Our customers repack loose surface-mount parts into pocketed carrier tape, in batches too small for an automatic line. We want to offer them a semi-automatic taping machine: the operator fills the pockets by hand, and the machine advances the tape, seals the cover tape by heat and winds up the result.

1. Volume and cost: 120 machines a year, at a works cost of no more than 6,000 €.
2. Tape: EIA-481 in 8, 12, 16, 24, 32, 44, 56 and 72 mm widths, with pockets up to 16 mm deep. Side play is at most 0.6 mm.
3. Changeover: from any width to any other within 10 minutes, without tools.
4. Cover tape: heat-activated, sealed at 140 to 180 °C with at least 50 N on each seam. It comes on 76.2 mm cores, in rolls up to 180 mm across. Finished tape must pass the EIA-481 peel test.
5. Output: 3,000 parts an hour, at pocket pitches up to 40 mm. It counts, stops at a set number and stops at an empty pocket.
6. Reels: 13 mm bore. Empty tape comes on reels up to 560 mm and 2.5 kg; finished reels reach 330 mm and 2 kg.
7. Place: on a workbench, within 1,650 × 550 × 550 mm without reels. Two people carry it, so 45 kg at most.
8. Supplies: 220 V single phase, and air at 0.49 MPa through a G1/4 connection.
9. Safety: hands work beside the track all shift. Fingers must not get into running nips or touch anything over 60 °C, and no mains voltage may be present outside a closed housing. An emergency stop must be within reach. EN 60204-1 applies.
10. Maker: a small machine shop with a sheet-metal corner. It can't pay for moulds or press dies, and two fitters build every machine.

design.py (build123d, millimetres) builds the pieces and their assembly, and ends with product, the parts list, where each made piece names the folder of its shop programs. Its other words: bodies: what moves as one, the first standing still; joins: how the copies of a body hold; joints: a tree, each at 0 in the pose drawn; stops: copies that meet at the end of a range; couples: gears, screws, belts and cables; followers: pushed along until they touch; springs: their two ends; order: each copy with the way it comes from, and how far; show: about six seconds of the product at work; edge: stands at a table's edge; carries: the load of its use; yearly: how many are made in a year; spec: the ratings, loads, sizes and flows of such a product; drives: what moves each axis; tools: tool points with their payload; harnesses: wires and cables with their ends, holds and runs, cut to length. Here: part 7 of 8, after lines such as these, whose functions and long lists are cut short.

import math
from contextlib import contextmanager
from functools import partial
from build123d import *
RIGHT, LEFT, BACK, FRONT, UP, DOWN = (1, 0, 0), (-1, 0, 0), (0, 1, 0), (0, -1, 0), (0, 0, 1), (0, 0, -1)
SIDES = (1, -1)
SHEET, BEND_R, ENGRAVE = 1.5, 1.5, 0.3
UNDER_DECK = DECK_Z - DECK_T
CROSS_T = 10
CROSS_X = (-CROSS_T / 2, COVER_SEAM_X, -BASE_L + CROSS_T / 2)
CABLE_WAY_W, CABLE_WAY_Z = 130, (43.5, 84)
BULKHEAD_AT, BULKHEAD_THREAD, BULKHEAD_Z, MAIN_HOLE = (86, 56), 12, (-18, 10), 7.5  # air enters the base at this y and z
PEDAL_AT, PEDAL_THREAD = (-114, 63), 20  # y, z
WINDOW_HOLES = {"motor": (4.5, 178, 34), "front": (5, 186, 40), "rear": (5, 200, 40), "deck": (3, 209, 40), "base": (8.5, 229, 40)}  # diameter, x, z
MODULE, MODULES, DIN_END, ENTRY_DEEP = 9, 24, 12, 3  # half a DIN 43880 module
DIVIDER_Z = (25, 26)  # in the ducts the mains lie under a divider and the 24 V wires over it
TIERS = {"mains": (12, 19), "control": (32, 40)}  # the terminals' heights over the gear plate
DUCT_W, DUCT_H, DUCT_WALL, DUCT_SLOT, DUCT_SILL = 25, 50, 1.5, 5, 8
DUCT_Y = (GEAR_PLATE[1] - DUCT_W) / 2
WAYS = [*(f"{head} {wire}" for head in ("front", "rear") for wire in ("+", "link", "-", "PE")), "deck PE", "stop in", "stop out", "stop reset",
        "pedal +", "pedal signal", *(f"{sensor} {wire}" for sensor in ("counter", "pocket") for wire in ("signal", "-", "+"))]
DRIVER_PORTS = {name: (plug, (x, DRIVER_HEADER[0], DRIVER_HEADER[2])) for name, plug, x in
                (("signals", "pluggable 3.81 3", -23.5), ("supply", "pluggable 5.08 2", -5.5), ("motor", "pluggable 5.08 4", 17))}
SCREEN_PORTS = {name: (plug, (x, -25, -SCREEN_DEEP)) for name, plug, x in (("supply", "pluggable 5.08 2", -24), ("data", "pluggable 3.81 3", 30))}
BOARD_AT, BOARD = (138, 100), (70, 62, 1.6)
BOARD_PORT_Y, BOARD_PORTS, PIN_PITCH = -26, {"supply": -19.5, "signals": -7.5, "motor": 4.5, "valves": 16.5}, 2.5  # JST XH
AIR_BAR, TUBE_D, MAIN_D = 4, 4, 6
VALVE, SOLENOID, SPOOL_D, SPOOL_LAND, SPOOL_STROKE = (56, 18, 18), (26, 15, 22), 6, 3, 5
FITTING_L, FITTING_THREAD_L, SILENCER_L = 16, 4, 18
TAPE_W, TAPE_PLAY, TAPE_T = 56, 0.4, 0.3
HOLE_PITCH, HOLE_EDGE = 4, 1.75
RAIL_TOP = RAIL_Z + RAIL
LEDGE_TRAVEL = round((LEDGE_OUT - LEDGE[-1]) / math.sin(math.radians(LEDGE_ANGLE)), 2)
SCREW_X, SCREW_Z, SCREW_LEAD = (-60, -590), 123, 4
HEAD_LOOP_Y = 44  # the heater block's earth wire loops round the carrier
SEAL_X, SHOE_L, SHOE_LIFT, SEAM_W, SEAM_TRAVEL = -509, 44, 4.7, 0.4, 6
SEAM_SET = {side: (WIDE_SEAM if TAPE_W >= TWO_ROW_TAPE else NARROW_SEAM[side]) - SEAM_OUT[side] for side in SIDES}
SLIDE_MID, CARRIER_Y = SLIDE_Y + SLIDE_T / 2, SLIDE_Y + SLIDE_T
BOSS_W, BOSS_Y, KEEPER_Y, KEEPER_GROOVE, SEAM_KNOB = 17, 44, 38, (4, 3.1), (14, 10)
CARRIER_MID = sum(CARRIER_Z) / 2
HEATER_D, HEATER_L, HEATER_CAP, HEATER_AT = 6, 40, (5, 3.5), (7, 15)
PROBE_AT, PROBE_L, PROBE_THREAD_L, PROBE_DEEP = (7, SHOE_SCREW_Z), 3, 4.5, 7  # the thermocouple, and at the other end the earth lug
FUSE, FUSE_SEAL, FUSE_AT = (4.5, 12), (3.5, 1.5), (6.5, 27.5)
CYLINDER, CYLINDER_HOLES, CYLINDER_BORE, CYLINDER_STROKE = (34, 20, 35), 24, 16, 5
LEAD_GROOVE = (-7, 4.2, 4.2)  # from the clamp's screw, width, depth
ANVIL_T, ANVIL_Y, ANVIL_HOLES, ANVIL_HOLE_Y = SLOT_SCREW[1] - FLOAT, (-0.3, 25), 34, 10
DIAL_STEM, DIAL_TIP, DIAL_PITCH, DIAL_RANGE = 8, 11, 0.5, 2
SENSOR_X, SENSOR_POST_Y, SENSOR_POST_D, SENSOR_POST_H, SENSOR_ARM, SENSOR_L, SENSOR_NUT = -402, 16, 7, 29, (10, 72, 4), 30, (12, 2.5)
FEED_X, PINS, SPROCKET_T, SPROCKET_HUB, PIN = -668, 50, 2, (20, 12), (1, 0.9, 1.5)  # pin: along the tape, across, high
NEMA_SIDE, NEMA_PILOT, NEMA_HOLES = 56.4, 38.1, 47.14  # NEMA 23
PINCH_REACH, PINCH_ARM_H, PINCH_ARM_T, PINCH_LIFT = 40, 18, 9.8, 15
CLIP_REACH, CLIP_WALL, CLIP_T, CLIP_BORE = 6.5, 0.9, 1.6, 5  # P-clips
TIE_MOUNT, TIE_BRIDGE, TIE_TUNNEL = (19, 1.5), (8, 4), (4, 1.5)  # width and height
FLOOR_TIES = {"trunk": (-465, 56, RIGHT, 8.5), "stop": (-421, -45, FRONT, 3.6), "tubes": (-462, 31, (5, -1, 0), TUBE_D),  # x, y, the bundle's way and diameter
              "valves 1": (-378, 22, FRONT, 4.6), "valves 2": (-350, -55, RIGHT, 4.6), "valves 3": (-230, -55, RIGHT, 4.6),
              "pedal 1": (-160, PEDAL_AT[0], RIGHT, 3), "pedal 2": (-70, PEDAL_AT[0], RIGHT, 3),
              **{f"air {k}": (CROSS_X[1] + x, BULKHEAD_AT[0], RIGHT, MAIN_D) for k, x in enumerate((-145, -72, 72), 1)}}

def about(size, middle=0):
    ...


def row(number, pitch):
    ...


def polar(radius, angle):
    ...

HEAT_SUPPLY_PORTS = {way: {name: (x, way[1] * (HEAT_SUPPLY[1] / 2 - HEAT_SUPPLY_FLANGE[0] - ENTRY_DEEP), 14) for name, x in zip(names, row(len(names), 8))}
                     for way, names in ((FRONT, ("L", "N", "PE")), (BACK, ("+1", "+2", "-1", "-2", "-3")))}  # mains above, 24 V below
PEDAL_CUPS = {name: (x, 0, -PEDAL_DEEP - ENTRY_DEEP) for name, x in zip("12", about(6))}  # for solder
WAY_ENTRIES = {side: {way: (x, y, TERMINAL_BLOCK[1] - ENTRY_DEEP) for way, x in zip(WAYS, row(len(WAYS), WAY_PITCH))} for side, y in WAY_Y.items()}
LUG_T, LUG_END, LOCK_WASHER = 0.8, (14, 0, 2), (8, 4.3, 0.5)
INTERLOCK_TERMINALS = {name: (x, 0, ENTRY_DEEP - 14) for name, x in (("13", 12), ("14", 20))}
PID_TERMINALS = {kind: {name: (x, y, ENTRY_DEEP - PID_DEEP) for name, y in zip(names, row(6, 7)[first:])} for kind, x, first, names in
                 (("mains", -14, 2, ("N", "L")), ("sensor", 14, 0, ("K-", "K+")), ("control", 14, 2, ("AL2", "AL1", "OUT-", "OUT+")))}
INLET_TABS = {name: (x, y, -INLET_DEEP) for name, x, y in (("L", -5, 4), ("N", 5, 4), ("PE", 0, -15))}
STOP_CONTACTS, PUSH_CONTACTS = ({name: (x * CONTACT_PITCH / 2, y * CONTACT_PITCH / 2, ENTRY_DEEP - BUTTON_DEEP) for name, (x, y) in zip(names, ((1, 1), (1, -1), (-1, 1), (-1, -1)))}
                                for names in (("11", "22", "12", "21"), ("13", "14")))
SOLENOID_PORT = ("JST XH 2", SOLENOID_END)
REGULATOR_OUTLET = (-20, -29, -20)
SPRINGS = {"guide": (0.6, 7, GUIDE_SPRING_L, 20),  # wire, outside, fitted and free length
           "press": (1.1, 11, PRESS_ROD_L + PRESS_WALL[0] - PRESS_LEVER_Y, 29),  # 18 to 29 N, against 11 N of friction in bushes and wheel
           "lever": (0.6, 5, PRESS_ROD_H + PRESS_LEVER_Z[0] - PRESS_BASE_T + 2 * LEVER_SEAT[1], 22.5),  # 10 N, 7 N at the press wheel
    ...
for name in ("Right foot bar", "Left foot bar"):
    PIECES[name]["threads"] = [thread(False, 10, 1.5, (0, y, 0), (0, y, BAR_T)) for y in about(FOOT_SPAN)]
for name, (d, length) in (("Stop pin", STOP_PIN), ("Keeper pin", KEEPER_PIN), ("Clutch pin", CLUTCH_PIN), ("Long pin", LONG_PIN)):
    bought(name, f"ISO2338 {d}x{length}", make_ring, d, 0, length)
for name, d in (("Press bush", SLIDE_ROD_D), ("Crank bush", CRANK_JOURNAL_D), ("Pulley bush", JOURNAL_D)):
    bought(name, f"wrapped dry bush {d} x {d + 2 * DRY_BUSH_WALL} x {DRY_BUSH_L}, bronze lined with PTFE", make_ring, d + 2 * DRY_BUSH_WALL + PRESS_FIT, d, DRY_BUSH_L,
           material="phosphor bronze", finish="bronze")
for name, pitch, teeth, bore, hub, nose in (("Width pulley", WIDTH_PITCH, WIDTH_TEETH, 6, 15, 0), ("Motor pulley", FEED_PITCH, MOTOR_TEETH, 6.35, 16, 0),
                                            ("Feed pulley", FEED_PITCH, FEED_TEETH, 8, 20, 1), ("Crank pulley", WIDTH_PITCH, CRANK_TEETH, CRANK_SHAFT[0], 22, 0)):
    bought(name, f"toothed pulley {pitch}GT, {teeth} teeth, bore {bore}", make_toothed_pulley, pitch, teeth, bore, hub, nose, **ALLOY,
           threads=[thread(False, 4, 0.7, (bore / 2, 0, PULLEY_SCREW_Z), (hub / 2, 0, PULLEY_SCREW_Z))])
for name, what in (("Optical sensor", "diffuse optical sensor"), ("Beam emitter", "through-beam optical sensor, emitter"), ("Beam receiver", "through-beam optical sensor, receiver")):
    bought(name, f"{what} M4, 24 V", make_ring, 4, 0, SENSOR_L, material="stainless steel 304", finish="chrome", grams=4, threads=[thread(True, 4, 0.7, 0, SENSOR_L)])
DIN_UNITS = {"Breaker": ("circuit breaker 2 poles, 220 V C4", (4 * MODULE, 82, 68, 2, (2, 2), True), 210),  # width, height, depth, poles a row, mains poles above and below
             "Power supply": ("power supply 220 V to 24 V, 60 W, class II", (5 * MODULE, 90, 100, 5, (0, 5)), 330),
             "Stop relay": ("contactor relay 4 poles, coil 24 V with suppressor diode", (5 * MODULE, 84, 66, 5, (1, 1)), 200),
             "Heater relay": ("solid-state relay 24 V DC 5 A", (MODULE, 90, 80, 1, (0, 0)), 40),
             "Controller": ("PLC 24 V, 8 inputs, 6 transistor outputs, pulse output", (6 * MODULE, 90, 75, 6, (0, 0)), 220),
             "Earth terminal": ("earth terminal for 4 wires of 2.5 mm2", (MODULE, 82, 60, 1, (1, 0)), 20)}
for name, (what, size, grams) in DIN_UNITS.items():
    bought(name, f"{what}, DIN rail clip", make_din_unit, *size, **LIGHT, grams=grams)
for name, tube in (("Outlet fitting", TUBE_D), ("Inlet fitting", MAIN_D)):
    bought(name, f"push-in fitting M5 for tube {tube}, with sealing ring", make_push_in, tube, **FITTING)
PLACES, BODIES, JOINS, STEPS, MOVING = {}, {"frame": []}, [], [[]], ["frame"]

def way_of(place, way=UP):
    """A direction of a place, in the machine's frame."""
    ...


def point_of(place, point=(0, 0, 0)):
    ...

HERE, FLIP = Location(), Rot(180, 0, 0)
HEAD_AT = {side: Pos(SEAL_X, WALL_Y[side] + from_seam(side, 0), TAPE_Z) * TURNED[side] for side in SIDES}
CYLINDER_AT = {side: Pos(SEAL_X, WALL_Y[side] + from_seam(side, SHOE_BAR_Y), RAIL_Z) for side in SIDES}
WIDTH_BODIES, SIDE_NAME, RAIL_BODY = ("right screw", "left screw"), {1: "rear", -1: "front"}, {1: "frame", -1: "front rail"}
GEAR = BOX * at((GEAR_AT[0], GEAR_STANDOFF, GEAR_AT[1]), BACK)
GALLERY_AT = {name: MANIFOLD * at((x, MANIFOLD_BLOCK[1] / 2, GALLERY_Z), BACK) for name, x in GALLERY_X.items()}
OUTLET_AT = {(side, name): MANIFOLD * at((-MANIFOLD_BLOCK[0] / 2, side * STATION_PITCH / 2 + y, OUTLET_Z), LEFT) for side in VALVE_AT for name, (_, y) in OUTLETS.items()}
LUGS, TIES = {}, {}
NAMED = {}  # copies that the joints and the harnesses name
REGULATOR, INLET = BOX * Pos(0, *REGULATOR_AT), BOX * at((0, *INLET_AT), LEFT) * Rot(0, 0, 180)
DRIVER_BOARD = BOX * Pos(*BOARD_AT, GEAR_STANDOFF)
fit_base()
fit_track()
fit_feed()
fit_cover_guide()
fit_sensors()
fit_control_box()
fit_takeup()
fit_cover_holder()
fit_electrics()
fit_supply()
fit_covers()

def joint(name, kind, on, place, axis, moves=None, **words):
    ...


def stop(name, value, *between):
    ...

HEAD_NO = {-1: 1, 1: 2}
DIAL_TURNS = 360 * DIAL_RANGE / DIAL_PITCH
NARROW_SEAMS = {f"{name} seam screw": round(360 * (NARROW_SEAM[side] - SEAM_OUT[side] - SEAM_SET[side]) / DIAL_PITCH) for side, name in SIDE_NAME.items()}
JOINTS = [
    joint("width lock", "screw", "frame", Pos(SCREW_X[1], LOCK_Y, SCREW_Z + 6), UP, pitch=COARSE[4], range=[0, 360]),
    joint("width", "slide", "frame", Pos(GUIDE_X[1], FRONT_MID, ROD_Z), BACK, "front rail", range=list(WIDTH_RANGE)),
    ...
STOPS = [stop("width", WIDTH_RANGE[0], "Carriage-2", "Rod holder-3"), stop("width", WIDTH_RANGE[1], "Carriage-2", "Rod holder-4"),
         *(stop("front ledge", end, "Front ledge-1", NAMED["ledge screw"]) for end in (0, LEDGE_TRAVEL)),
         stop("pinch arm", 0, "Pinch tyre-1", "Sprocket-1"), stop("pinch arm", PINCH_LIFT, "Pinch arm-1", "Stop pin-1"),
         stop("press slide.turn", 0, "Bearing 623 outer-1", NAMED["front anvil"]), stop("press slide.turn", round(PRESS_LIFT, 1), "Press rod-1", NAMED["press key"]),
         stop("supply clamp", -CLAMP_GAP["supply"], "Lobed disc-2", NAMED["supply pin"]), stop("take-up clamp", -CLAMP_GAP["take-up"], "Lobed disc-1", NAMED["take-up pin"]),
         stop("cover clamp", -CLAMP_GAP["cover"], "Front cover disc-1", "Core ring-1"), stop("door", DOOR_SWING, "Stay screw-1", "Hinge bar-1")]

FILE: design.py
COUPLES = [{"follows": "width", "drive": "left screw", "ratio": SCREW_LEAD / 360, "between": ["Width nut-2", "Width screw-2"], "unit": True},
           {"follows": "right screw", "drive": "left screw", "between": ["Width pulley-1", "Width pulley-2"], "belt": "Width belt-1"},
           {"follows": "crank", "drive": "right screw", "between": ["Crank pulley-1", "Width pulley-3"], "belt": "Crank belt-1"},
           {"follows": "belt idler", "drive": "left screw", "between": ["Bearing 695 outer-1", "Width pulley-2"], "belt": "Width belt-1", "crossed": True},  # it runs on the open belt's back
           {"follows": "feed rotor", "drive": "feed", "between": ["Motor pulley-1", "Feed pulley-1"], "belt": "Feed belt-1"},
           {"follows": "pinch roller", "drive": "feed", "between": ["Pinch tyre-1", "Sprocket-1"], "friction": True},  # in use the tape lies between them
           {"follows": "take-up rotor", "drive": "take-up", "between": ["Winder pulley-1", "Takeup pulley-1"], "belt": "Takeup belt-1"}]
SHOE_FORCE = round(AIR_BAR / 10 * math.pi * CYLINDER_BORE ** 2 / 4)
FEED_SPEED = 150 * 360 / (PINS * HOLE_PITCH)  # 150 mm of tape a second
DRIVES = [{"joint": "feed", "by": ["Feed motor case-1", "Feed motor shaft-1"], "rated": 1.8, "peak": 2.3, "speed": FEED_SPEED, "brake": False},
          {"joint": "take-up", "by": ["Takeup motor case-1", "Takeup motor shaft-1"], "rated": 0.2, "peak": 0.3, "speed": 360, "brake": False}]  # the clutch sets the torque
FOLLOWERS = [{"joint": "cover guide", "between": ["Guide slide rod-1", "Dial thimble-2"], "toward": 1},
             {"joint": "press slide.slide", "between": ["Press rod-1", "Dial thimble-1"], "toward": 1}]
for side, n in HEAD_NO.items():
    (valve, shoe, seam, bed), head = (f"{SIDE_NAME[side]} {part}" for part in ("valve", "shoe", "seam", "anvil")), HEAD_AT[side]
    inward, outward = (round(end + SEAM_SET[side], 2) for end in (-SEAM_TRAVEL, 0))
    JOINTS += [joint(valve, "slide", "frame", PLACES["Valve spool"][n - 1], RIGHT, range=[0, SPOOL_STROKE]),
               joint(shoe, "slide", RAIL_BODY[side], CYLINDER_AT[side], DOWN, range=[0, SHOE_LIFT]),
               joint(f"{seam} screw", "hinge", shoe, head * Pos(0, KEEPER_Y, CARRIER_MID), (0, side, 0), range=[round(-360 * end / DIAL_PITCH) for end in (outward, inward)],
                     holds_by=[f"Wave washer-{n}", f"Shoe carrier-{n}"]),
               joint(seam, "slide", shoe, head * Pos(0, CARRIER_Y, CARRIER_MID), (0, side, 0), range=[inward, outward]),
               joint(bed, "slide", RAIL_BODY[side], head * Pos(0, ANVIL_HOLE_Y, -ANVIL_T / 2), (0, side, 0), range=[inward, outward])]
    FOLLOWERS.append({"joint": bed, "between": [NAMED[f"{bed} pin"], f"Seam slide-{n}"], "pushed": True})
    STOPS += [*(stop(valve, end, f"Valve spool-{n}", f"Valve body-{n}") for end in (0, SPOOL_STROKE)),
              stop(shoe, 0, f"Cylinder rod-{n}", f"Cylinder body-{n}"), stop(shoe, SHOE_LIFT, f"Shoe-{n}", NAMED[bed]),
              *(stop(bed, end, NAMED[bed], NAMED[f"{bed} screw"]) for end in (inward, outward)),
              stop(seam, inward, NAMED[f"{seam} stop"], f"Shoe carrier-{n}"), stop(seam, outward, f"Seam slide-{n}", f"Shoe carrier-{n}")]
    COUPLES.append({"follows": seam, "drive": f"{seam} screw", "ratio": -DIAL_PITCH / 360, "between": [f"Seam slide-{n}", f"Seam screw-{n}"]})
    DRIVES += [{"joint": shoe, "by": [f"Cylinder body-{n}", f"Cylinder rod-{n}"], "rated": SHOE_FORCE, "peak": 98, "speed": 50, "brake": False},
               {"joint": valve, "by": [f"Valve body-{n}", f"Valve spool-{n}"], "rated": 8, "peak": 11, "speed": 400, "brake": False}]  # pilot air on the spool, less its spring


def spring(name, on, to=None, number=1):
    """Along its axis between two bodies; within one body, between the seats of its wire."""
    place, (wire, outside, fitted, _) = PLACES[f"{name.capitalize()} spring"][number - 1], SPRINGS[name]
    x = 0 if to else (outside - wire) / 2
    return {"copy": f"{name.capitalize()} spring-{number}", "from": [on, point_of(place, (x, 0, 0))], "to": [to or on, point_of(place, (x, 0, fitted))]}


SEALING = {f"{side} {part}": stroke for side in SIDE_NAME.values() for part, stroke in (("valve", SPOOL_STROKE), ("shoe", SHOE_LIFT))}


def cycle(k):
    """The k-th step of 40 mm, then a seal."""
    return [{"move": {"feed": 72 * k, "take-up": 70 * k, "supply": -35 * k, "cover reel": -50 * k, "guide roller": -415 * k, "press wheel": -460 * k}, "seconds": 0.6},
            {"move": SEALING, "seconds": 0.3}, {"move": dict.fromkeys(SEALING, 0), "seconds": 0.3}]


LOCKS = ("width lock", "press lock", "ledge lock")
SHOW = [{"move": {**dict.fromkeys(LOCKS, 360), "pinch arm": PINCH_LIFT}, "seconds": 0.4},
        {"move": {**NARROW_SEAMS, "front ledge": LEDGE_TRAVEL, "guide dial": -360, "press dial": DIAL_TURNS}, "seconds": 1},
        {"move": {"left screw": 360 * (TAPE_W - 24) / SCREW_LEAD}, "seconds": 1.2},
        {"move": {**dict.fromkeys(LOCKS, 0), "pinch arm": 0}, "seconds": 0.4},
        *(move for k in range(1, 5) for move in cycle(k))]

# ======================================================================== circuits
# Q1 breaker, G1 control supply, G2 heater supply, K1 stop relay, SSR heater relay, PID temperature controller, S1 and S2 emergency stops,
# X1 terminal block, XPE earth terminal, J1 to J4 headers of the driver board. Wires, tubes and their ways
# 220 V, 1.4 A, inside the control box only: inlet with switch and fuse - Q1 - G1, both PIDs, and K1 - G2.
# 24 V, 8.4 A, its minus earthed (PELV): G2 - SSRs - X1 - thermal fuses - heaters (80 W, 3.3 A each).
# Each thermal fuse lies in its heater block and opens at 240 C whatever the PID reads. It meets its heater on X1, so no joint lies in the heat.
# 24 V, 2.5 A, its minus earthed: G1 - PLC and sensors (0.3 A), touch screen (0.2 A), stop chain; through K1 - stepper driver (1.3 A) and J1 (0.5 A).
# Earth: inlet - its own stud on the box; a second stud - XPE - G2 and X1; X1 - door, deck and both rails; deck - floor pan; rail - its heater block.
# Stop chain: S1 - alarm contacts of both PIDs - door switch - S2 - reset button, and beside it K1's own holding contact - its coil.
# Each stop's two contacts lie in series. Any break drops motors, valves and heaters, and they stay off until reset is pressed (ISO 13850).
# Feed motor (2.8 A a phase): stepper driver, PLC step and direction. Take-up motor (0.25 A, J3) and both valves (0.1 A each, J4): three PLC outputs on J2.
# Thermocouples, type K: unbroken to their PIDs, which switch the SSRs. Touch screen: RS-485.
# PLC inputs: hole counter (through-beam), pocket sensor and pedal socket by X1, whose bridges share out the sensors' plus and minus;
# start button, jog button, and K1's holding contact; after a reset the feed still waits for start or pedal.
# In both ducts a divider parts the mains from the 24 V wires (EN 60204-1, 13.1.3); the mains rise on the left wall, the 24 V wires on the right.
# Air, 4 bar, outside the control box: filter regulator - bulkhead union - manifold in the base - a 5/2 valve and two tubes for each cylinder - throttle silencers.
# A valve without current lifts its shoe, and without air two springs hold it up.
LIVE, NEUTRAL, EARTH, FLEX_EARTH = "0.75 mm2 brown", "0.75 mm2 light blue", "1.5 mm2 green-yellow", "0.75 mm2 green-yellow PTFE flex"
PLUS, MINUS, CHAIN, INPUT, OUTPUT = "0.5 mm2 dark blue", "0.5 mm2 blue-white", "0.5 mm2 violet", "0.34 mm2 grey", "0.34 mm2 white"
HEAT_PLUS, HEAT_MINUS, HOT_LEAD = "1 mm2 red", "1 mm2 black", "0.5 mm2 white PTFE flex"
AMPS = {"mains": 1.4, "control mains": 0.3, "heater mains": 1, "PID": 0.03, "heater": 3.3, "PLC": 0.3, "screen": 0.2, "driver": 1.3, "phase": 2.8,
        "board": 0.5, "take-up": 0.25, "valve": 0.1, "coil": 0.15, "sensor": 0.02, "signal": 0.01}
SENSOR_CABLE_D, PROBE_CABLE_D, WINDER_CABLE_D = 2.9, 1.5, 3.5
UPPER, LOWER = SIDES
PLATE_FACE = (GEAR * Pos(0, 0, SHEET)).position
SLOT_X = [PLATE_FACE.X + x for x in row(MODULES, MODULE)]
LANES = {**{level: sum(tiers) / 2 for level, tiers in TIERS.items()}, "front": DIVIDER_Z[1] + 4, "rear": DIVIDER_Z[1] + 1.5, "data": DUCT_H - 5}  # the bundles' heights in the ducts
IN_DUCT = {LOWER: {"in": "Wire duct-1"}, UPPER: {"in": "Wire duct-2"}}
BASE_OPEN, FLOOR_FITTED, MAINS_COVERED, SUPPLY_FITTED = "Bulkhead nut-1", "Terminal block-1", "Duct divider-2", "Supply nut-4"  # steps after which wires go in
PAST_DUCT, BEHIND_PANEL = 20, 21  # to the first bend, from a duct's middle and from the terminals of a unit in the panel
UNDER_DUCT = PLATE_FACE.Z - DUCT_Y - PAST_DUCT
PID_NO = {1: 1, -1: 2}  # the upper controller, and the first heater relay, serve the rear head
TIED, BRAIDED = {"cover": "ties"}, {"cover": "white braid"}  # the braid is glass fibre
HARNESSES = []


def place_of(copy):
    name, _, number = copy.rpartition("-")
    return PLACES[name][int(number) - 1]


def level(point, x=None, y=None, z=None):
    """The point, moved square to the axes to where these are given."""
    return Vector(*(old if new is None else new for old, new in zip(point, (x, y, z))))


def in_duct(duct, lane, x, out=0):
    """A point on a duct's middle line, or so far out on the side away from the units."""
    return Vector(x, PLATE_FACE.Y + LANES[lane], PLATE_FACE.Z + duct * (DUCT_Y + out))

class Harness:
    """Ends and holds by name, the runs between them, and the wires in these. An end's or hold's points are given on its own piece."""

    def __init__(self, name, after):
        self.ends, self.holds, self.runs, self.wires, self.cables, self.rays, self.pins = {}, {}, [], [], [], {}, {}
        self.later = {}
        HARNESSES.append({"name": name, "after": after, "ends": self.ends, "holds": self.holds, "runs": self.runs, "wires": self.wires, "cables": self.cables})

    def then(self, after=None):
        """The ends and holds that follow are fitted after this later step."""
        self.later = {"after": after} if after else {}

    def off(self, name, reach=0):
        """The point so far out of an end, or along a hold."""
        point, way = self.rays[name]
        return Vector(point) + Vector(way) * reach

    def end(self, name, on, by, point, out, across=None, **words):
        place = place_of(words.get("drawn", on))
        point, out = self.rays[name] = point_of(place, point), way_of(place, out)
        self.ends[name] = {"on": on, "by": by, "at": point, "out": out, **({"row": way_of(place, across)} if across else {}), **self.later, **words}
        return name

    def terminals(self, tag, on, pins, out, by="ferrule", name=None):
        """Terminals of a unit to which one branch fans out; the wires name them as tag.pin."""
        name = name or f"{tag} {'/'.join(pins)}"
        self.pins.update({f"{tag}.{pin}": f"{name}.{pin}" for pin in pins})
        middle = sum(map(Vector, pins.values()), Vector()) / len(pins)
        return self.end(name, on, by, middle, out, pins={pin: point_of(place_of(on), p) for pin, p in pins.items()})

    def header(self, ref, port, **words):
        self.rays[ref] = point_of(DRIVER_BOARD, (BOARD_PORTS[port], BOARD_PORT_Y, BOARD[2])), UP
        self.ends[ref] = {"board": "Driver board-1", "ref": ref, **self.later, **words}
        return ref

    def lug(self, name):
        return self.end(f"{name} earth", NAMED[f"{name} washer"], "ring M4", LUG_END, RIGHT, UP, drawn=NAMED[f"{name} lug"])

    def hold(self, name, place, point, along, **words):
        point, along = self.rays[name] = point_of(place, point), way_of(place, along)
        self.holds[name] = {**words, "at": point, "along": along, **self.later}
        return name

    def grip(self, name, copy, point, along):
        return self.hold(name, place_of(copy), point, along, by=copy)

    def clip(self, name):
        return self.grip(name, NAMED[name], (CLIP_REACH, 0, CLIP_WALL + CLIP_BORE / 2), BACK)

    def membrane(self, hole):
        _, x, z = WINDOW_HOLES[hole]
        return self.grip(f"{hole} entry", "Cable entry-1", (x, SHEET / 2, z), BACK)

    def tie(self, name, aside=0, label=None):
        """The tie flattens the bundle on the mount's bridge."""
        mount, d = TIES[name]
        return self.hold(f"{label or name} tie", place_of(mount), (0, aside, TIE_BRIDGE[1] + 0.3 * d), RIGHT, tie=mount)

    def fork(self, name, point, along):
        return self.hold(name, HERE, point, along)

    def run(self, *via, **words):
        """Ends and holds in turn; between them stand the free length and the points that the fitter leads it by."""
        steps = []
        for item, onward in zip(via, [*via[1:], 0]):
            steps += [point_of(HERE, item)] if isinstance(item, Vector) else [item, 0] if isinstance(item, str) and isinstance(onward, (str, Vector)) else [item]
        self.runs.append({"via": steps, **words})

    def dress(self, first, *stations, duct=None, **words):
        """A trunk that is bent by hand, and is as long as its points make it. A station is an end, a hold, a corner, or a branch:
        a list that leads from a point of the trunk to an end. Along a duct the wires lie loose."""
        via, lying = first[::-1] if isinstance(first, list) else [first], words
        for station in stations[:-1]:
            if isinstance(station, list):
                leg = station[0] - (self.off(via[-1]) if isinstance(via[-1], str) else via[-1])
                if leg.length > 0.1:
                    fork = self.fork(f"{station[-1]} fork", station[0], leg.normalized())
                    self.run(*via, fork, dressed=True, **lying)
                    via, lying = [fork], IN_DUCT.get(duct, words)
                self.run(*via, *station[1:], dressed=True)
            else:
                via.append(station)
        self.run(*via, *(stations[-1] if isinstance(stations[-1], list) else stations[-1:]), dressed=True, **words)

    def wire(self, net, kind, load, *pins):
        """A wire from each pin to the next; where two share a pin, they share a twin ferrule."""
        pins = [self.pins.get(pin, pin) for pin in pins]
        self.wires += [[net, a, b, kind, *([AMPS[load]] if load else [])] for a, b in zip(pins, pins[1:])]

    def cable(self, kind, d, start, end, *cores):
        self.cables.append({"kind": kind, "d": d, "from": start, "to": end, **({"cores": list(cores)} if cores else {})})


def poles(harness, duct, lane, units):
    """Branches from a duct to the units' poles. Each pole names its low and its high entry; a comma parts thick wires, which pass the slot one over the other."""
    branches = []
    for tag, (copy, *rows) in units.items():
        _, (width, high, _, number, *_), _ = DIN_UNITS[copy.rpartition("-")[0]]
        y = -duct * (high / 2 - ENTRY_DEEP)
        for x, names in zip(row(number, width / number), rows[duct == LOWER]):
            entries = [(name, (x, y, z)) for name, z in zip(names.replace(",", "").split(), TIERS[lane])]
            for pins in filter(None, [[entry] for entry in entries] if "," in names else [entries]):
                end = harness.terminals(tag, copy, dict(pins), (0, -duct, 0))
                branches.append([in_duct(duct, lane, harness.off(end).X), end])
    return branches


def left_to_right(*branches):
    return sorted(branches, key=lambda branch: branch[0].X)


def ways(harness, side, name, names=None):
    """An end on one side of the terminal block."""
    names = names or [way for way in WAYS if way.startswith(name)]
    return harness.terminals("X1", "Terminal block-1", {way: WAY_ENTRIES[side][way] for way in names}, UP, name=f"X1 {name}")


def from_above(harness, end):
    """The last corner under the lower duct, and the end on the box's floor that it comes down on."""
    return [level(harness.off(end), z=UNDER_DUCT), end]


def from_window(harness, entry, end):
    """The way from the cable entry to the terminal block; it keeps low, under the thermocouples."""
    return [harness.off(entry, 48), level(harness.off(entry, 60), z=UNDER_DUCT), *from_above(harness, end)]


def sideways(harness, end, x, reach):
    """A branch from a trunk at this x, to an end that it meets from so far behind."""
    corner = harness.off(end, reach)
    return [level(corner, x), corner, end]


def controller(harness, side, kind, by="ferrule"):
    return harness.terminals(f"{SIDE_NAME[side]} PID", f"Temperature controller-{PID_NO[side]}", PID_TERMINALS[kind], DOWN, by, f"{SIDE_NAME[side]} PID {kind}")


def controllers(harness, kind, x):
    """Branches to the lower and the upper temperature controller."""
    return [sideways(harness, controller(harness, side, kind), x, BEHIND_PANEL) for side in SIDES[::-1]]


def stop_button(harness, tag, copy):
    """A short link puts its two contacts in series."""
    a, b = (harness.terminals(tag, copy, {pin: STOP_CONTACTS[pin]}, DOWN) for pin in ("12", "21"))
    harness.dress(a, harness.off(a, 14), harness.off(b, 14), b)
    harness.wire(f"{tag} link", CHAIN, "coil", f"{tag}.12", f"{tag}.21")
    return harness.terminals(tag, copy, {pin: STOP_CONTACTS[pin] for pin in ("11", "22")}, DOWN)


def wire_mains():
    h = Harness("Mains", "Temperature controller-2")
    units = {"Q1": ("Breaker-1", ("1", "3"), ("2a 2b", "4a 4b")), "G1": ("Power supply-1", (), ("La Lb", "Na Nb")),  # the copy, its upper and its lower row
             "K1": ("Stop relay-1", ("2",), ("1",)), "XPE": ("Earth terminal-1", ("1, 2",), ())}
    inlet, inlet_earth = (h.terminals("inlet", "Mains inlet-1", {pin: INLET_TABS[pin] for pin in pins}, DOWN, "spade 4.8") for pins in (("L", "N"), ("PE",)))
    earth, bonding = h.lug("inlet"), h.lug("bonding")
    below, wall, riser, right = (h.tie(name) for name in ("inlet", "mains", "left riser", "heater mains"))
    lower, upper = controllers(h, "mains", h.off(wall).X)
    rise, ducts = (h.fork(name, level(h.off(wall), y=y), FRONT) for name, y in (("PID fork", lower[0].Y), ("duct fork", h.off(riser).Y)))
    h.dress(inlet_earth, h.off(inlet_earth, 30), level(h.off(inlet_earth, 30), z=h.off(earth, 20).Z), h.off(earth, 20), earth)
    out = level(h.off(inlet, 27), y=h.off(below).Y + 4)
    h.dress(inlet, h.off(inlet, 24), level(out, z=h.off(below, -16).Z), h.off(below, -16), below, level(h.off(wall), y=h.off(below).Y), rise, **TIED)
    h.dress(rise, lower, upper, **TIED)
    h.dress(rise, [h.off(wall, -8), bonding], wall, ducts, **TIED)
    h.dress(ducts, riser, h.off(riser, DUCT_Y), *poles(h, LOWER, "mains", units), duct=LOWER)
    corner = in_duct(UPPER, "mains", SLOT_X[-1], PAST_DUCT + 4)
    h.dress(ducts, *poles(h, UPPER, "mains", units), in_duct(UPPER, "mains", corner.X), corner, level(h.off(right), z=corner.Z), right, duct=UPPER)
    h.then(SUPPLY_FITTED)
    supply = h.terminals("G2", "Heater supply-1", HEAT_SUPPLY_PORTS[FRONT], FRONT)
    top = h.off(supply, 28)
    h.dress(right, level(h.off(right), z=top.Z), level(top, h.off(right).X) - (0, 18, 0), top, supply, **TIED)
    for net, kind, into, out in (("L", LIVE, "1", "2"), ("N", NEUTRAL, "3", "4")):
        h.wire(net, kind, "mains", f"inlet.{net}", f"Q1.{into}")
        h.wire(f"{net}1", kind, "mains", f"Q1.{out}a", f"G1.{net}a")
        h.wire(f"{net}1", kind, "PID", f"Q1.{out}b", f"front PID.{net}", f"rear PID.{net}")
    h.wire("L1", LIVE, "heater mains", "G1.Lb", "K1.1")
    h.wire("L2", LIVE, "heater mains", "K1.2", "G2.L")
    h.wire("N1", NEUTRAL, "heater mains", "G1.Nb", "G2.N")
    for a, b in (("inlet.PE", f"{earth}.1"), (f"{bonding}.1", "XPE.1"), ("XPE.2", "G2.PE")):
        h.wire("PE", EARTH, None, a, b)


def lay_controls(h):
    units = {"G1": ("Power supply-1", ("+1 +2", "+3 +4", "+5 +6", "-1 -2", "-3 -4"), ()),
             "K1": ("Stop relay-1", ("", "14a 14b", "3", "5", "A1a A1b"), ("", "13", "4", "6", "A2")),
             **{f"{SIDE_NAME[side]} SSR": (f"Heater relay-{n}", ("A1 A2",), ("13, 14",)) for side, n in PID_NO.items()},
             "PLC": ("Controller-1", ("L+ M", "I0 I1", "I2 I3", "I4 I5", "", "A B"), ("Q0 Q1", "M1 M2", "Q2 Q3", "Q4 M3", "S+ S-", "M4")),
             "XPE": ("Earth terminal-1", (), ("3, 4",))}
    switch_tie, riser, panel = (h.tie(name) for name in ("door switch", "right riser", "panel"))

    def through_slot(duct, x, *onward):
        return [in_duct(duct, "control", x), in_duct(duct, "control", x, PAST_DUCT), *onward]

    def to_floor(end, x=None):
        return through_slot(LOWER, x or h.off(end).X, *from_above(h, end))

    def to_panel(name, slot, *branches):
        above = h.fork(name, in_duct(UPPER, "control", SLOT_X[slot], DUCT_W / 2 + 2), UP)
        h.dress(above, h.off(above, 6), *branches, **TIED)
        return [in_duct(UPPER, "control", SLOT_X[slot]), above]

    buttons = [stop_button(h, "S1", "Emergency stop-1"), *(h.terminals(tag, f"Push button-{n}", PUSH_CONTACTS, DOWN) for n, tag in enumerate(("start", "jog"), 1))]
    signals, supply = (h.end(f"driver {name}", "Stepper driver-1", *DRIVER_PORTS[name], UP, RIGHT) for name in ("signals", "supply"))
    switch, corner = h.terminals("door switch", "Door switch-1", INTERLOCK_TERMINALS, DOWN), h.fork("riser fork", level(h.off(panel), y=h.off(riser).Y), BACK)
    *upper, (_, port) = poles(h, UPPER, "control", units)
    upper += [to_panel("PID branch", 5, *controllers(h, "control", SLOT_X[5])), to_panel("button branch", 10, *(sideways(h, end, SLOT_X[10], BEHIND_PANEL) for end in buttons))]
    lower = [*poles(h, LOWER, "control", units), to_floor(signals), to_floor(supply), to_floor(h.header("J1", "supply"), SLOT_X[10]), to_floor(h.header("J2", "signals"), SLOT_X[12])]
    block = [ways(h, "panel", "inputs", ["pedal signal", "counter signal", "counter -", "counter +", "pocket signal"]), ways(h, "panel", "stop"),
             ways(h, "panel", "heaters", ["front +", "front -", "front PE", "rear +", "rear -", "rear PE", "deck PE"])]
    h.then(SUPPLY_FITTED)
    heat = h.terminals("G2", "Heater supply-1", HEAT_SUPPLY_PORTS[BACK], BACK, name="G2 24 V")
    h.then("Touch screen-1")
    lug, screen, data = h.lug("door"), *(h.end(f"screen {name}", "Touch screen-1", *socket, DOWN, RIGHT) for name, socket in SCREEN_PORTS.items())
    h.then()
    h.dress(*left_to_right(*upper, through_slot(UPPER, SLOT_X[15], h.off(screen, 28), screen)), h.off(riser, -DUCT_Y), riser, duct=UPPER)
    h.dress(riser, corner, **TIED)
    h.dress(switch, h.off(switch, 20), level(h.off(switch_tie), y=h.off(switch).Y), switch_tie, **TIED)
    h.dress(switch_tie, in_duct(LOWER, "control", h.off(switch_tie).X), *left_to_right(*lower), corner, duct=LOWER)
    behind = level(h.off(panel, 46), z=UNDER_DUCT + 4)
    inputs, chain, heaters = ([level(behind, h.off(end).X), level(h.off(end), z=behind.Z), end] for end in block)
    parting = chain[0] - (7, 0, 0)
    door = h.fork("door fork", parting, (parting - heaters[1]).normalized())
    h.dress(corner, panel, [h.off(panel, 18), h.off(heat, 36), heat], h.off(panel, 28), behind, inputs, chain, door, heaters[1:], **TIED)
    # The door's earth wire hangs from the trunk in a half round at the hinge line, clear of the door's edge.
    h.run(door, 61, (h.off(door, 22) + h.off(lug, 20)) / 2, lug)
    # RS-485 crosses the upper duct as a twisted pair.
    h.dress(port, *(in_duct(UPPER, "data", h.off(port).X, out) for out in (-6, PAST_DUCT)), h.off(data, 28), data, cover="twisted")


def wire_controls():
    h = Harness("Controls", MAINS_COVERED)
    lay_controls(h)
    for k, (load, plus, minus) in enumerate((("PLC", "PLC.L+", "PLC.M"), ("screen", "screen supply.1", "screen supply.2"), ("driver", "K1.3", "driver supply.1")), 1):
        h.wire("+24V", PLUS, load, f"G1.+{k}", plus)
        h.wire("0V", MINUS, load, f"G1.-{k}", minus)
    h.wire("+24V feed", PLUS, "driver", "K1.4", "driver supply.2")
    h.wire("+24V", PLUS, "board", "G1.+4", "K1.5")
    h.wire("VIN", "AWG22 dark blue", "board", "K1.6", "J1.1")
    h.wire("0V>GND", "AWG22 blue-white", "board", "G1.-4", "J1.2")
    h.wire("0V>PE", "0.75 mm2 green-yellow", None, "PLC.M4", "XPE.3")
    h.wire("+24V", PLUS, "coil", "G1.+5", "S1.11")
    for k, pins in enumerate((("S1.22", "rear PID.AL1"), ("rear PID.AL2", "front PID.AL1"), ("front PID.AL2", "door switch.13"), ("door switch.14", "X1.stop in"), ("X1.stop out", "K1.13")), 1):
        h.wire(f"stop {k}", CHAIN, "coil", *pins)
    for pins in (("X1.stop reset", "K1.A1a"), ("K1.A1b", "K1.14a"), ("K1.14b", "PLC.I2")):
        h.wire("ready", CHAIN, "coil", *pins)
    h.wire("0V", MINUS, "coil", "K1.A2", "PLC.M2")
    h.wire("+24V", PLUS, "signal", "G1.+6", "start.13", "jog.13")
    for net, source, k in (("start", "start.14", 0), ("jog", "jog.14", 1), ("pedal", "X1.pedal signal", 3), ("counter", "X1.counter signal", 4), ("pocket", "X1.pocket signal", 5)):
        h.wire(net, INPUT, "signal", source, f"PLC.I{k}")
    h.wire("+24V sensors", PLUS, "sensor", "PLC.S+", "X1.counter +")
    h.wire("0V", MINUS, "sensor", "PLC.S-", "X1.counter -")
    for pin, (net, source, kind) in enumerate((("step", "Q0", OUTPUT), ("direction", "Q1", OUTPUT), ("0V", "M1", "0.34 mm2 blue-white")), 1):
        h.wire(net, kind, "signal", f"PLC.{source}", f"driver signals.{pin}")
    for pin, (net, source, colour) in enumerate((("IN3", "Q4", "white"), ("IN2", "Q3", "white"), ("IN1", "Q2", "white"), ("0V>GND", "M3", "blue-white")), 1):
        h.wire(net, f"AWG24 {colour}", "signal", f"PLC.{source}", f"J2.{pin}")
    for pin, (line, colour) in enumerate((("A", "white"), ("B", "pink")), 1):
        h.wire(f"RS-485 {line}", f"0.25 mm2 {colour}", "signal", f"PLC.{line}", f"screen data.{pin}")
    for k, name in enumerate(SIDE_NAME.values(), 1):
        h.wire(f"{name} SSR +", OUTPUT, "signal", f"{name} PID.OUT+", f"{name} SSR.A1")
        h.wire(f"{name} SSR -", INPUT, "signal", f"{name} PID.OUT-", f"{name} SSR.A2")
        h.wire("+24V heat", HEAT_PLUS, "heater", f"G2.+{k}", f"{name} SSR.13")
        h.wire(f"{name} heat", HEAT_PLUS, "heater", f"{name} SSR.14", f"X1.{name} +")
        h.wire("0V heat", HEAT_MINUS, "heater", f"G2.-{k}", f"X1.{name} -")
    h.wire("0V heat>PE", EARTH, None, "G2.-3", "X1.front PE")
    h.wire("PE", EARTH, None, "XPE.4", "X1.deck PE")
    h.wire("PE", f"{EARTH} flex", None, "X1.rear PE", "door earth.1")


def arch(start, end, rise):
    """Points on a half round that stands so far over the higher of two points."""
    middle, half = level((start + end) / 2, z=max(start.Z, end.Z) + rise), level(start - end, z=0) / 2
    return [middle + half * x + (0, 0, half.length * z) for x, z in (polar(1, angle) for angle in range(0, 181, 45))]


def wire_head(side):
    """The leads of heater, thermal fuse and thermocouple lie in one braid, which the rail's earth wire joins under the rail.
    Between its clamps the loom arches over the head, for stroke and seam setting; under the deck the front one rolls in a loop, for the width."""
    name, n, (groove, _, depth) = SIDE_NAME[side], HEAD_NO[side], LEAD_GROOVE
    h = Harness(f"{name.capitalize()} head", f"Lead arm-{n}")
    heater = h.end("heater", f"Heater-{n}", "lead", (0, 0, HEATER_L / 2 + HEATER_CAP[1]), UP, RIGHT, pitch=1.6)
    fuse, probe = h.end("fuse", f"Thermal fuse-{n}", "lead", (0, 0, -FUSE_SEAL[1]), DOWN, RIGHT, pitch=1.6), h.end("probe", f"Thermocouple-{n}", "lead", (0, 0, PROBE_L), UP)
    for clamp in ("head clamp", "rail clamp"):
        h.then(NAMED[f"{name} {clamp}"])
        h.grip(clamp, NAMED[f"{name} {clamp}"], (groove, 0, depth / 2), BACK)
    h.then(NAMED[f"{name} rail lug"])
    earth, under = h.lug(f"{name} rail"), h.fork("earth fork", level(h.off("rail clamp"), z=UNDER_DECK), DOWN)
    h.then(FLOOR_FITTED)
    entry, block = h.membrane(name), ways(h, "base", name)
    inside = h.fork("probe fork", h.off(entry, 10), BACK)
    for end, length in ((heater, 27), (probe, 19.2), (fuse, 15.6)):
        h.run(end, length, "head clamp")
    h.run("head clamp", 180, *arch(h.off("head clamp"), h.off("rail clamp"), 5), "rail clamp", 31.1, under, **BRAIDED)
    h.dress(earth, h.off(earth, 10), under)
    if side > 0:
        h.run(under, 86, level(h.off(under), z=h.off(entry).Z) + (0, 15, 0), entry, **BRAIDED)
    else:
        h.then(NAMED["anchor"])
        anchor = h.clip("anchor")
        h.run(under, 142, level(h.off(anchor), y=h.off(under).Y) + (0, 8, 12), anchor, **BRAIDED)
        h.run(anchor, 87, entry, **BRAIDED)
    h.run(entry, 10.1, inside, **BRAIDED)
    h.dress(inside, *from_window(h, entry, block))
    # The thermocouple's cable goes on unbroken, up the right wall and along the upper duct, and is sleeved near the mains terminals; the probe earths its screen.
    h.then(MAINS_COVERED)
    lower, upper, meter = h.tie("lower probe", -side), h.tie("upper probe", -side), controller(h, side, "sensor", "screw")
    slot = h.fork("sleeve", in_duct(UPPER, name, SLOT_X[6], DUCT_W / 2 + 2), UP)
    foot = level(h.off(lower), z=UNDER_DUCT + 3)
    h.run(inside, {1: 83, -1: 98}[side], level(foot, h.off(inside).X + 12), foot - (6, 0, 0), lower, 55.2, upper)
    h.dress(upper, *(in_duct(UPPER, name, x, -6) for x in (h.off(upper).X, SLOT_X[6])), slot, **IN_DUCT[UPPER])
    h.run(slot, {1: 115, -1: 92}[side], *sideways(h, meter, SLOT_X[6], BEHIND_PANEL + 8), cover="sleeve")
    h.wire(f"{name} heat", HOT_LEAD, "heater", f"X1.{name} +", "fuse.1")
    h.wire(f"{name} heat fused", HOT_LEAD, "heater", "fuse.2", f"X1.{name} link", "heater.1")
    h.wire("0V heat", HOT_LEAD, "heater", "heater.2", f"X1.{name} -")
    h.wire("PE", FLEX_EARTH, None, f"X1.{name} PE", f"{earth}.1")
    h.cable("2x0.05 screened PTFE flex thermocouple cable", PROBE_CABLE_D, probe, meter, [f"{name} K+", "1", "K+", "green", 0], [f"{name} K-", "2", "K-", "white", 0])


def wire_earths():
    h = Harness("Pan earth", "@deck")
    pan, deck = h.lug("pan"), h.lug("deck to pan")
    h.run(pan, 80, h.off(pan, 12), h.off(deck, 12), deck)
    h.wire("PE", EARTH, None, f"{deck}.1", f"{pan}.1")
    h = Harness("Deck earth", FLOOR_FITTED)
    deck, entry = h.lug("deck"), h.membrane("deck")
    h.dress(deck, h.off(deck, 12), h.off(entry, -22), entry, *from_window(h, entry, ways(h, "base", "deck")))
    h.wire("PE", EARTH, None, "X1.deck PE", f"{deck}.1")
    for side, name in SIDE_NAME.items():
        h = Harness(f"{name.capitalize()} head earth", NAMED[f"rail to {name} head lug"])
        rail, head = h.lug(f"rail to {name} head"), h.lug(f"{name} head")
        far = level(h.off(head), y=point_of(HEAD_AT[side], (0, HEAD_LOOP_Y, 0))[1], z=RAIL_TOP)
        h.run(rail, 112, h.off(rail, 8) + (0, 4 * side, 0), far, level(far, z=h.off(head).Z), h.off(head, 12), head)
        h.wire("PE", FLEX_EARTH, None, f"{rail}.1", f"{head}.1")


def wire_motors():
    h = Harness("Feed motor", TIES["motor"][0])
    motor, guard = h.end("motor", "Feed motor case-1", "lead", (NEMA_SIDE / 2, 0, 48), RIGHT), h.tie("motor")
    h.then(FLOOR_FITTED)
    driver, entry, floor = h.end("driver", "Stepper driver-1", *DRIVER_PORTS["motor"], UP, RIGHT, fitted_in_place=True), h.membrane("motor"), h.tie("driver")
    rise = level(h.off(floor), h.off(driver).X)
    h.dress(motor, level(h.off(guard), y=h.off(motor).Y), guard, h.off(entry, -10), entry, h.off(entry, 14), level(h.off(floor), h.off(entry).X), floor, rise, level(rise, z=UNDER_DUCT),
            *from_above(h, driver), cover="sleeve")
    for pin, (net, colour) in enumerate((("A+", "black"), ("A-", "green"), ("B+", "red"), ("B-", "blue")), 1):
        h.wire(f"feed {net}", f"AWG22 {colour}", "phase", f"driver.{pin}", f"motor.{pin}")
    h = Harness("Take-up motor", FLOOR_FITTED)
    motor, board = h.end("motor", "Takeup motor case-1", "lead", (0, 0, -57), DOWN), h.header("J3", "motor", fitted_in_place=True)
    gland, tie = h.grip("gland", "Gland-1", (0, 0, 7), DOWN), h.tie("take-up")
    h.dress(motor, level(h.off(motor), y=h.off(gland).Y), gland, tie, level(h.off(tie), h.off(board).X), *from_above(h, board))
    h.cable("2x0.22 cable", WINDER_CABLE_D, board, motor, ["+24V", "1", "1", "red", AMPS["take-up"]], ["OUT1", "2", "2", "black", AMPS["take-up"]])


def lay_base(h):
    """It is tied to the floor pan before the deck goes on; the sensors' cables join it as they are fitted."""
    (loop,), valves, pedal = ([h.tie(name) for name in FLOOR_TIES if name.startswith(kind)] for kind in ("stop", "valves", "pedal"))
    front, rear = (h.end(f"{SIDE_NAME[side]} valve", f"Valve body-{n}", *SOLENOID_PORT, RIGHT, BACK, keyed="wire colours and marker sleeves") for side, n in HEAD_NO.items())
    socket, parting = h.terminals("pedal", "Pedal socket-1", PEDAL_CUPS, DOWN, "solder"), h.fork("valve fork", level(h.off(valves[2]), h.off(front, 22).X), RIGHT)
    h.dress(parting, level(h.off(parting), z=h.off(front).Z), [h.off(front, 22), front], h.off(rear, 22), rear)
    h.dress(parting, h.off(parting, 16), level(h.off(parting, 16), y=PEDAL_AT[0]), *pedal, h.off(pedal[1], 16), h.off(socket, 18), socket, cover="twisted")
    # The front cover's buttons hang on a loop, and are wired while the cover is held off.
    stop, reset = stop_button(h, "S2", "Emergency stop-2"), h.terminals("reset", "Reset button-1", PUSH_CONTACTS, DOWN)
    buttons = h.fork("button fork", h.off(loop, 35) - (36, 0, 0), LEFT)
    h.run(loop, 75, h.off(loop, 35), buttons, **TIED)
    h.run(buttons, 90, stop)
    h.run(buttons, 70, reset)
    # The two upper sensors' cables arch to the clip; the pocket sensor's has slack for the whole of its slot.
    h.then(NAMED["sensor clip"])
    emitter, receiver, pocket = (h.end(name, copy, "lead", (0, 0, SENSOR_L), UP) for name, copy in (("emitter", "Beam emitter-1"), ("receiver", "Beam receiver-1"), ("pocket", "Optical sensor-1")))
    clip, trunk = h.clip("sensor clip"), h.tie("trunk")
    sensors, sill = h.fork("sensors", level(h.off(clip), z=h.off(emitter, 22).Z), UP), Vector(CROSS_X[1], CABLE_WAY_W / 2 - 15, CABLE_WAY_Z[0] + 8)
    h.dress(sensors, clip)
    h.dress(sensors, h.off(emitter, 22), emitter)
    for end, length in ((receiver, 112), (pocket, 150)):
        h.run(clip, length, *arch(h.off(clip), h.off(end), 0), end)
    h.dress(trunk, [h.off(trunk, 26), level(h.off(loop), y=h.off(trunk).Y - 14), loop], [h.off(trunk, 35), level(h.off(sensors), z=h.off(trunk).Z + 10), sensors],
            sill - (10, 0, 0), sill + (14, 0, 0), h.off(valves[0], -14), valves[0], level(h.off(valves[0]), y=h.off(valves[1]).Y), *valves[1:], parting, **TIED)
    h.then(FLOOR_FITTED)
    entry, board = h.membrane("base"), h.header("J4", "valves", fitted_in_place=True)
    fan = h.fork("box fork", h.off(entry, 16), BACK)
    h.dress(trunk, h.off(trunk, -28), h.off(entry, -28), entry, fan, **TIED)
    for name in ("stop", "pedal", "counter", "pocket"):
        corner, end = from_above(h, ways(h, "base", name))
        h.dress(fan, corner - (0, 26, 0), corner, end)
    low = h.off(fan, 16) - (15, 0, 12)  # under the heads' wires
    h.dress(fan, low, level(low, h.off(board).X), level(h.off(board), z=UNDER_DUCT) - (0, 18, 0), *from_above(h, board), **TIED)


def wire_base():
    h = Harness("Base", BASE_OPEN)
    lay_base(h)
    h.wire("stop 4", CHAIN, "coil", "X1.stop in", "S2.11")
    h.wire("stop 5", CHAIN, "coil", "S2.22", "reset.13", "X1.stop out")
    h.wire("ready", CHAIN, "coil", "reset.14", "X1.stop reset")
    h.wire("+24V sensors", "0.34 mm2 dark blue", "signal", "X1.pedal +", "pedal.1")
    h.wire("pedal", INPUT, "signal", "pedal.2", "X1.pedal signal")
    for name, pin, net, colour in (("front", 1, "OUT2", "white"), ("rear", 3, "OUT3", "pink")):
        h.wire("+24V", "AWG22 dark blue", "valve", f"J4.{pin}", f"{name} valve.1")
        h.wire(net, f"AWG22 {colour}", "valve", f"J4.{pin + 1}", f"{name} valve.2")
    for sensor, way, number in (("emitter", "counter", 2), ("receiver", "counter", 3), ("pocket", "pocket", 3)):  # IEC 60947-5-2 colours
        cores = (["+24V sensors", "1", f"{way} +", "brown", AMPS["sensor"]], ["0V", "3", f"{way} -", "blue", AMPS["sensor"]], [way, "4", f"{way} signal", "black", AMPS["signal"]])
        h.cable(f"{number}x0.14 PUR sensor cable", SENSOR_CABLE_D, sensor, f"X1 {way}", *cores[:number])


def pipe_air():
    main, tube = (f"PU hose {MAIN_D}x4", MAIN_D), (f"PU hose {TUBE_D}x2.5", TUBE_D)
    h = Harness("Air feed", "Filter regulator-1")
    outlet, union = h.end("regulator", "Filter regulator-1", "fitting", REGULATOR_OUTLET, DOWN), h.end("union", "Bulkhead union-1", "fitting", (0, 0, BULKHEAD_Z[1]), UP)
    tie = h.tie("hose")
    h.run(outlet, 92, tie, 148, h.off(tie, 60), h.off(union, 40), union)
    h.cable(*main, outlet, union)
    h = Harness("Air main", BASE_OPEN)
    union, inlet = h.end("union", "Bulkhead union-1", "fitting", (0, 0, BULKHEAD_Z[0]), DOWN), h.end("manifold", "Inlet fitting-1", "fitting", (0, 0, FITTING_L), UP)
    h.run(union, 84.5, h.tie("air 1"), 73.2, h.tie("air 2"), 148.7, *(Vector(x, *BULKHEAD_AT) for x in about(2 * CROSS_T, CROSS_X[1])), h.tie("air 3"), 92, inlet)
    h.cable(*main, union, inlet)
    # The rear cylinder's tubes are tied down; the front one's lie across the width's travel, and flex over their whole length.
    h = Harness("Cylinder tubes", "@rear rail")
    for k, ((side, kind), lengths) in enumerate(zip(OUTLET_AT, ((258,), (236,), (142, h.tie("tubes", TUBE_D / 2, "press"), 118), (144, h.tie("tubes", -TUBE_D / 2, "lift"), 98))), 1):
        name = f"{SIDE_NAME[side]} {kind}"
        fitting, elbow = h.end(f"{name} outlet", f"Outlet fitting-{k}", "fitting", (0, 0, FITTING_L), UP), h.end(f"{name} elbow", f"Air elbow-{k}", "fitting", (0, -9, 4.5), FRONT)
        knee = h.off(elbow, (h.off(elbow).Z - h.off(fitting).Z) / 2)
        h.run(fitting, *lengths, level(knee, z=h.off(fitting).Z) + (30, 0, 0), knee, elbow)
        h.cable(*tube, fitting, elbow)


wire_mains()
wire_head(-1)
wire_head(1)
wire_controls()
wire_motors()
wire_base()
wire_earths()
pipe_air()


def air(inlet, outlet, bore, **valve):
    return {"of": "air", "bar": AIR_BAR, "in": inlet, "out": outlet, "bore": bore, **valve}


FLOWS = [air(point_of(REGULATOR, (-20, 18, 0)), point_of(REGULATOR, (-20, -29, -18)), 3),
         *(air(point_of(elbow, (0, -8, 4.5)), point_of(elbow, (0, 0, -8)), 1.2) for elbow in PLACES["Air elbow"])]
for (side, name), fitting in OUTLET_AT.items():
    fed, vented = ({f"{SIDE_NAME[side]} valve": end} for end in ((0, SPOOL_STROKE) if name == "lift" else (SPOOL_STROKE, 0)))
    FLOWS.append(air(*(point_of(place, (0, 0, FITTING_L - 1)) for place in (GALLERY_AT["supply"], fitting)), 1.2, open=fed, shut=vented))
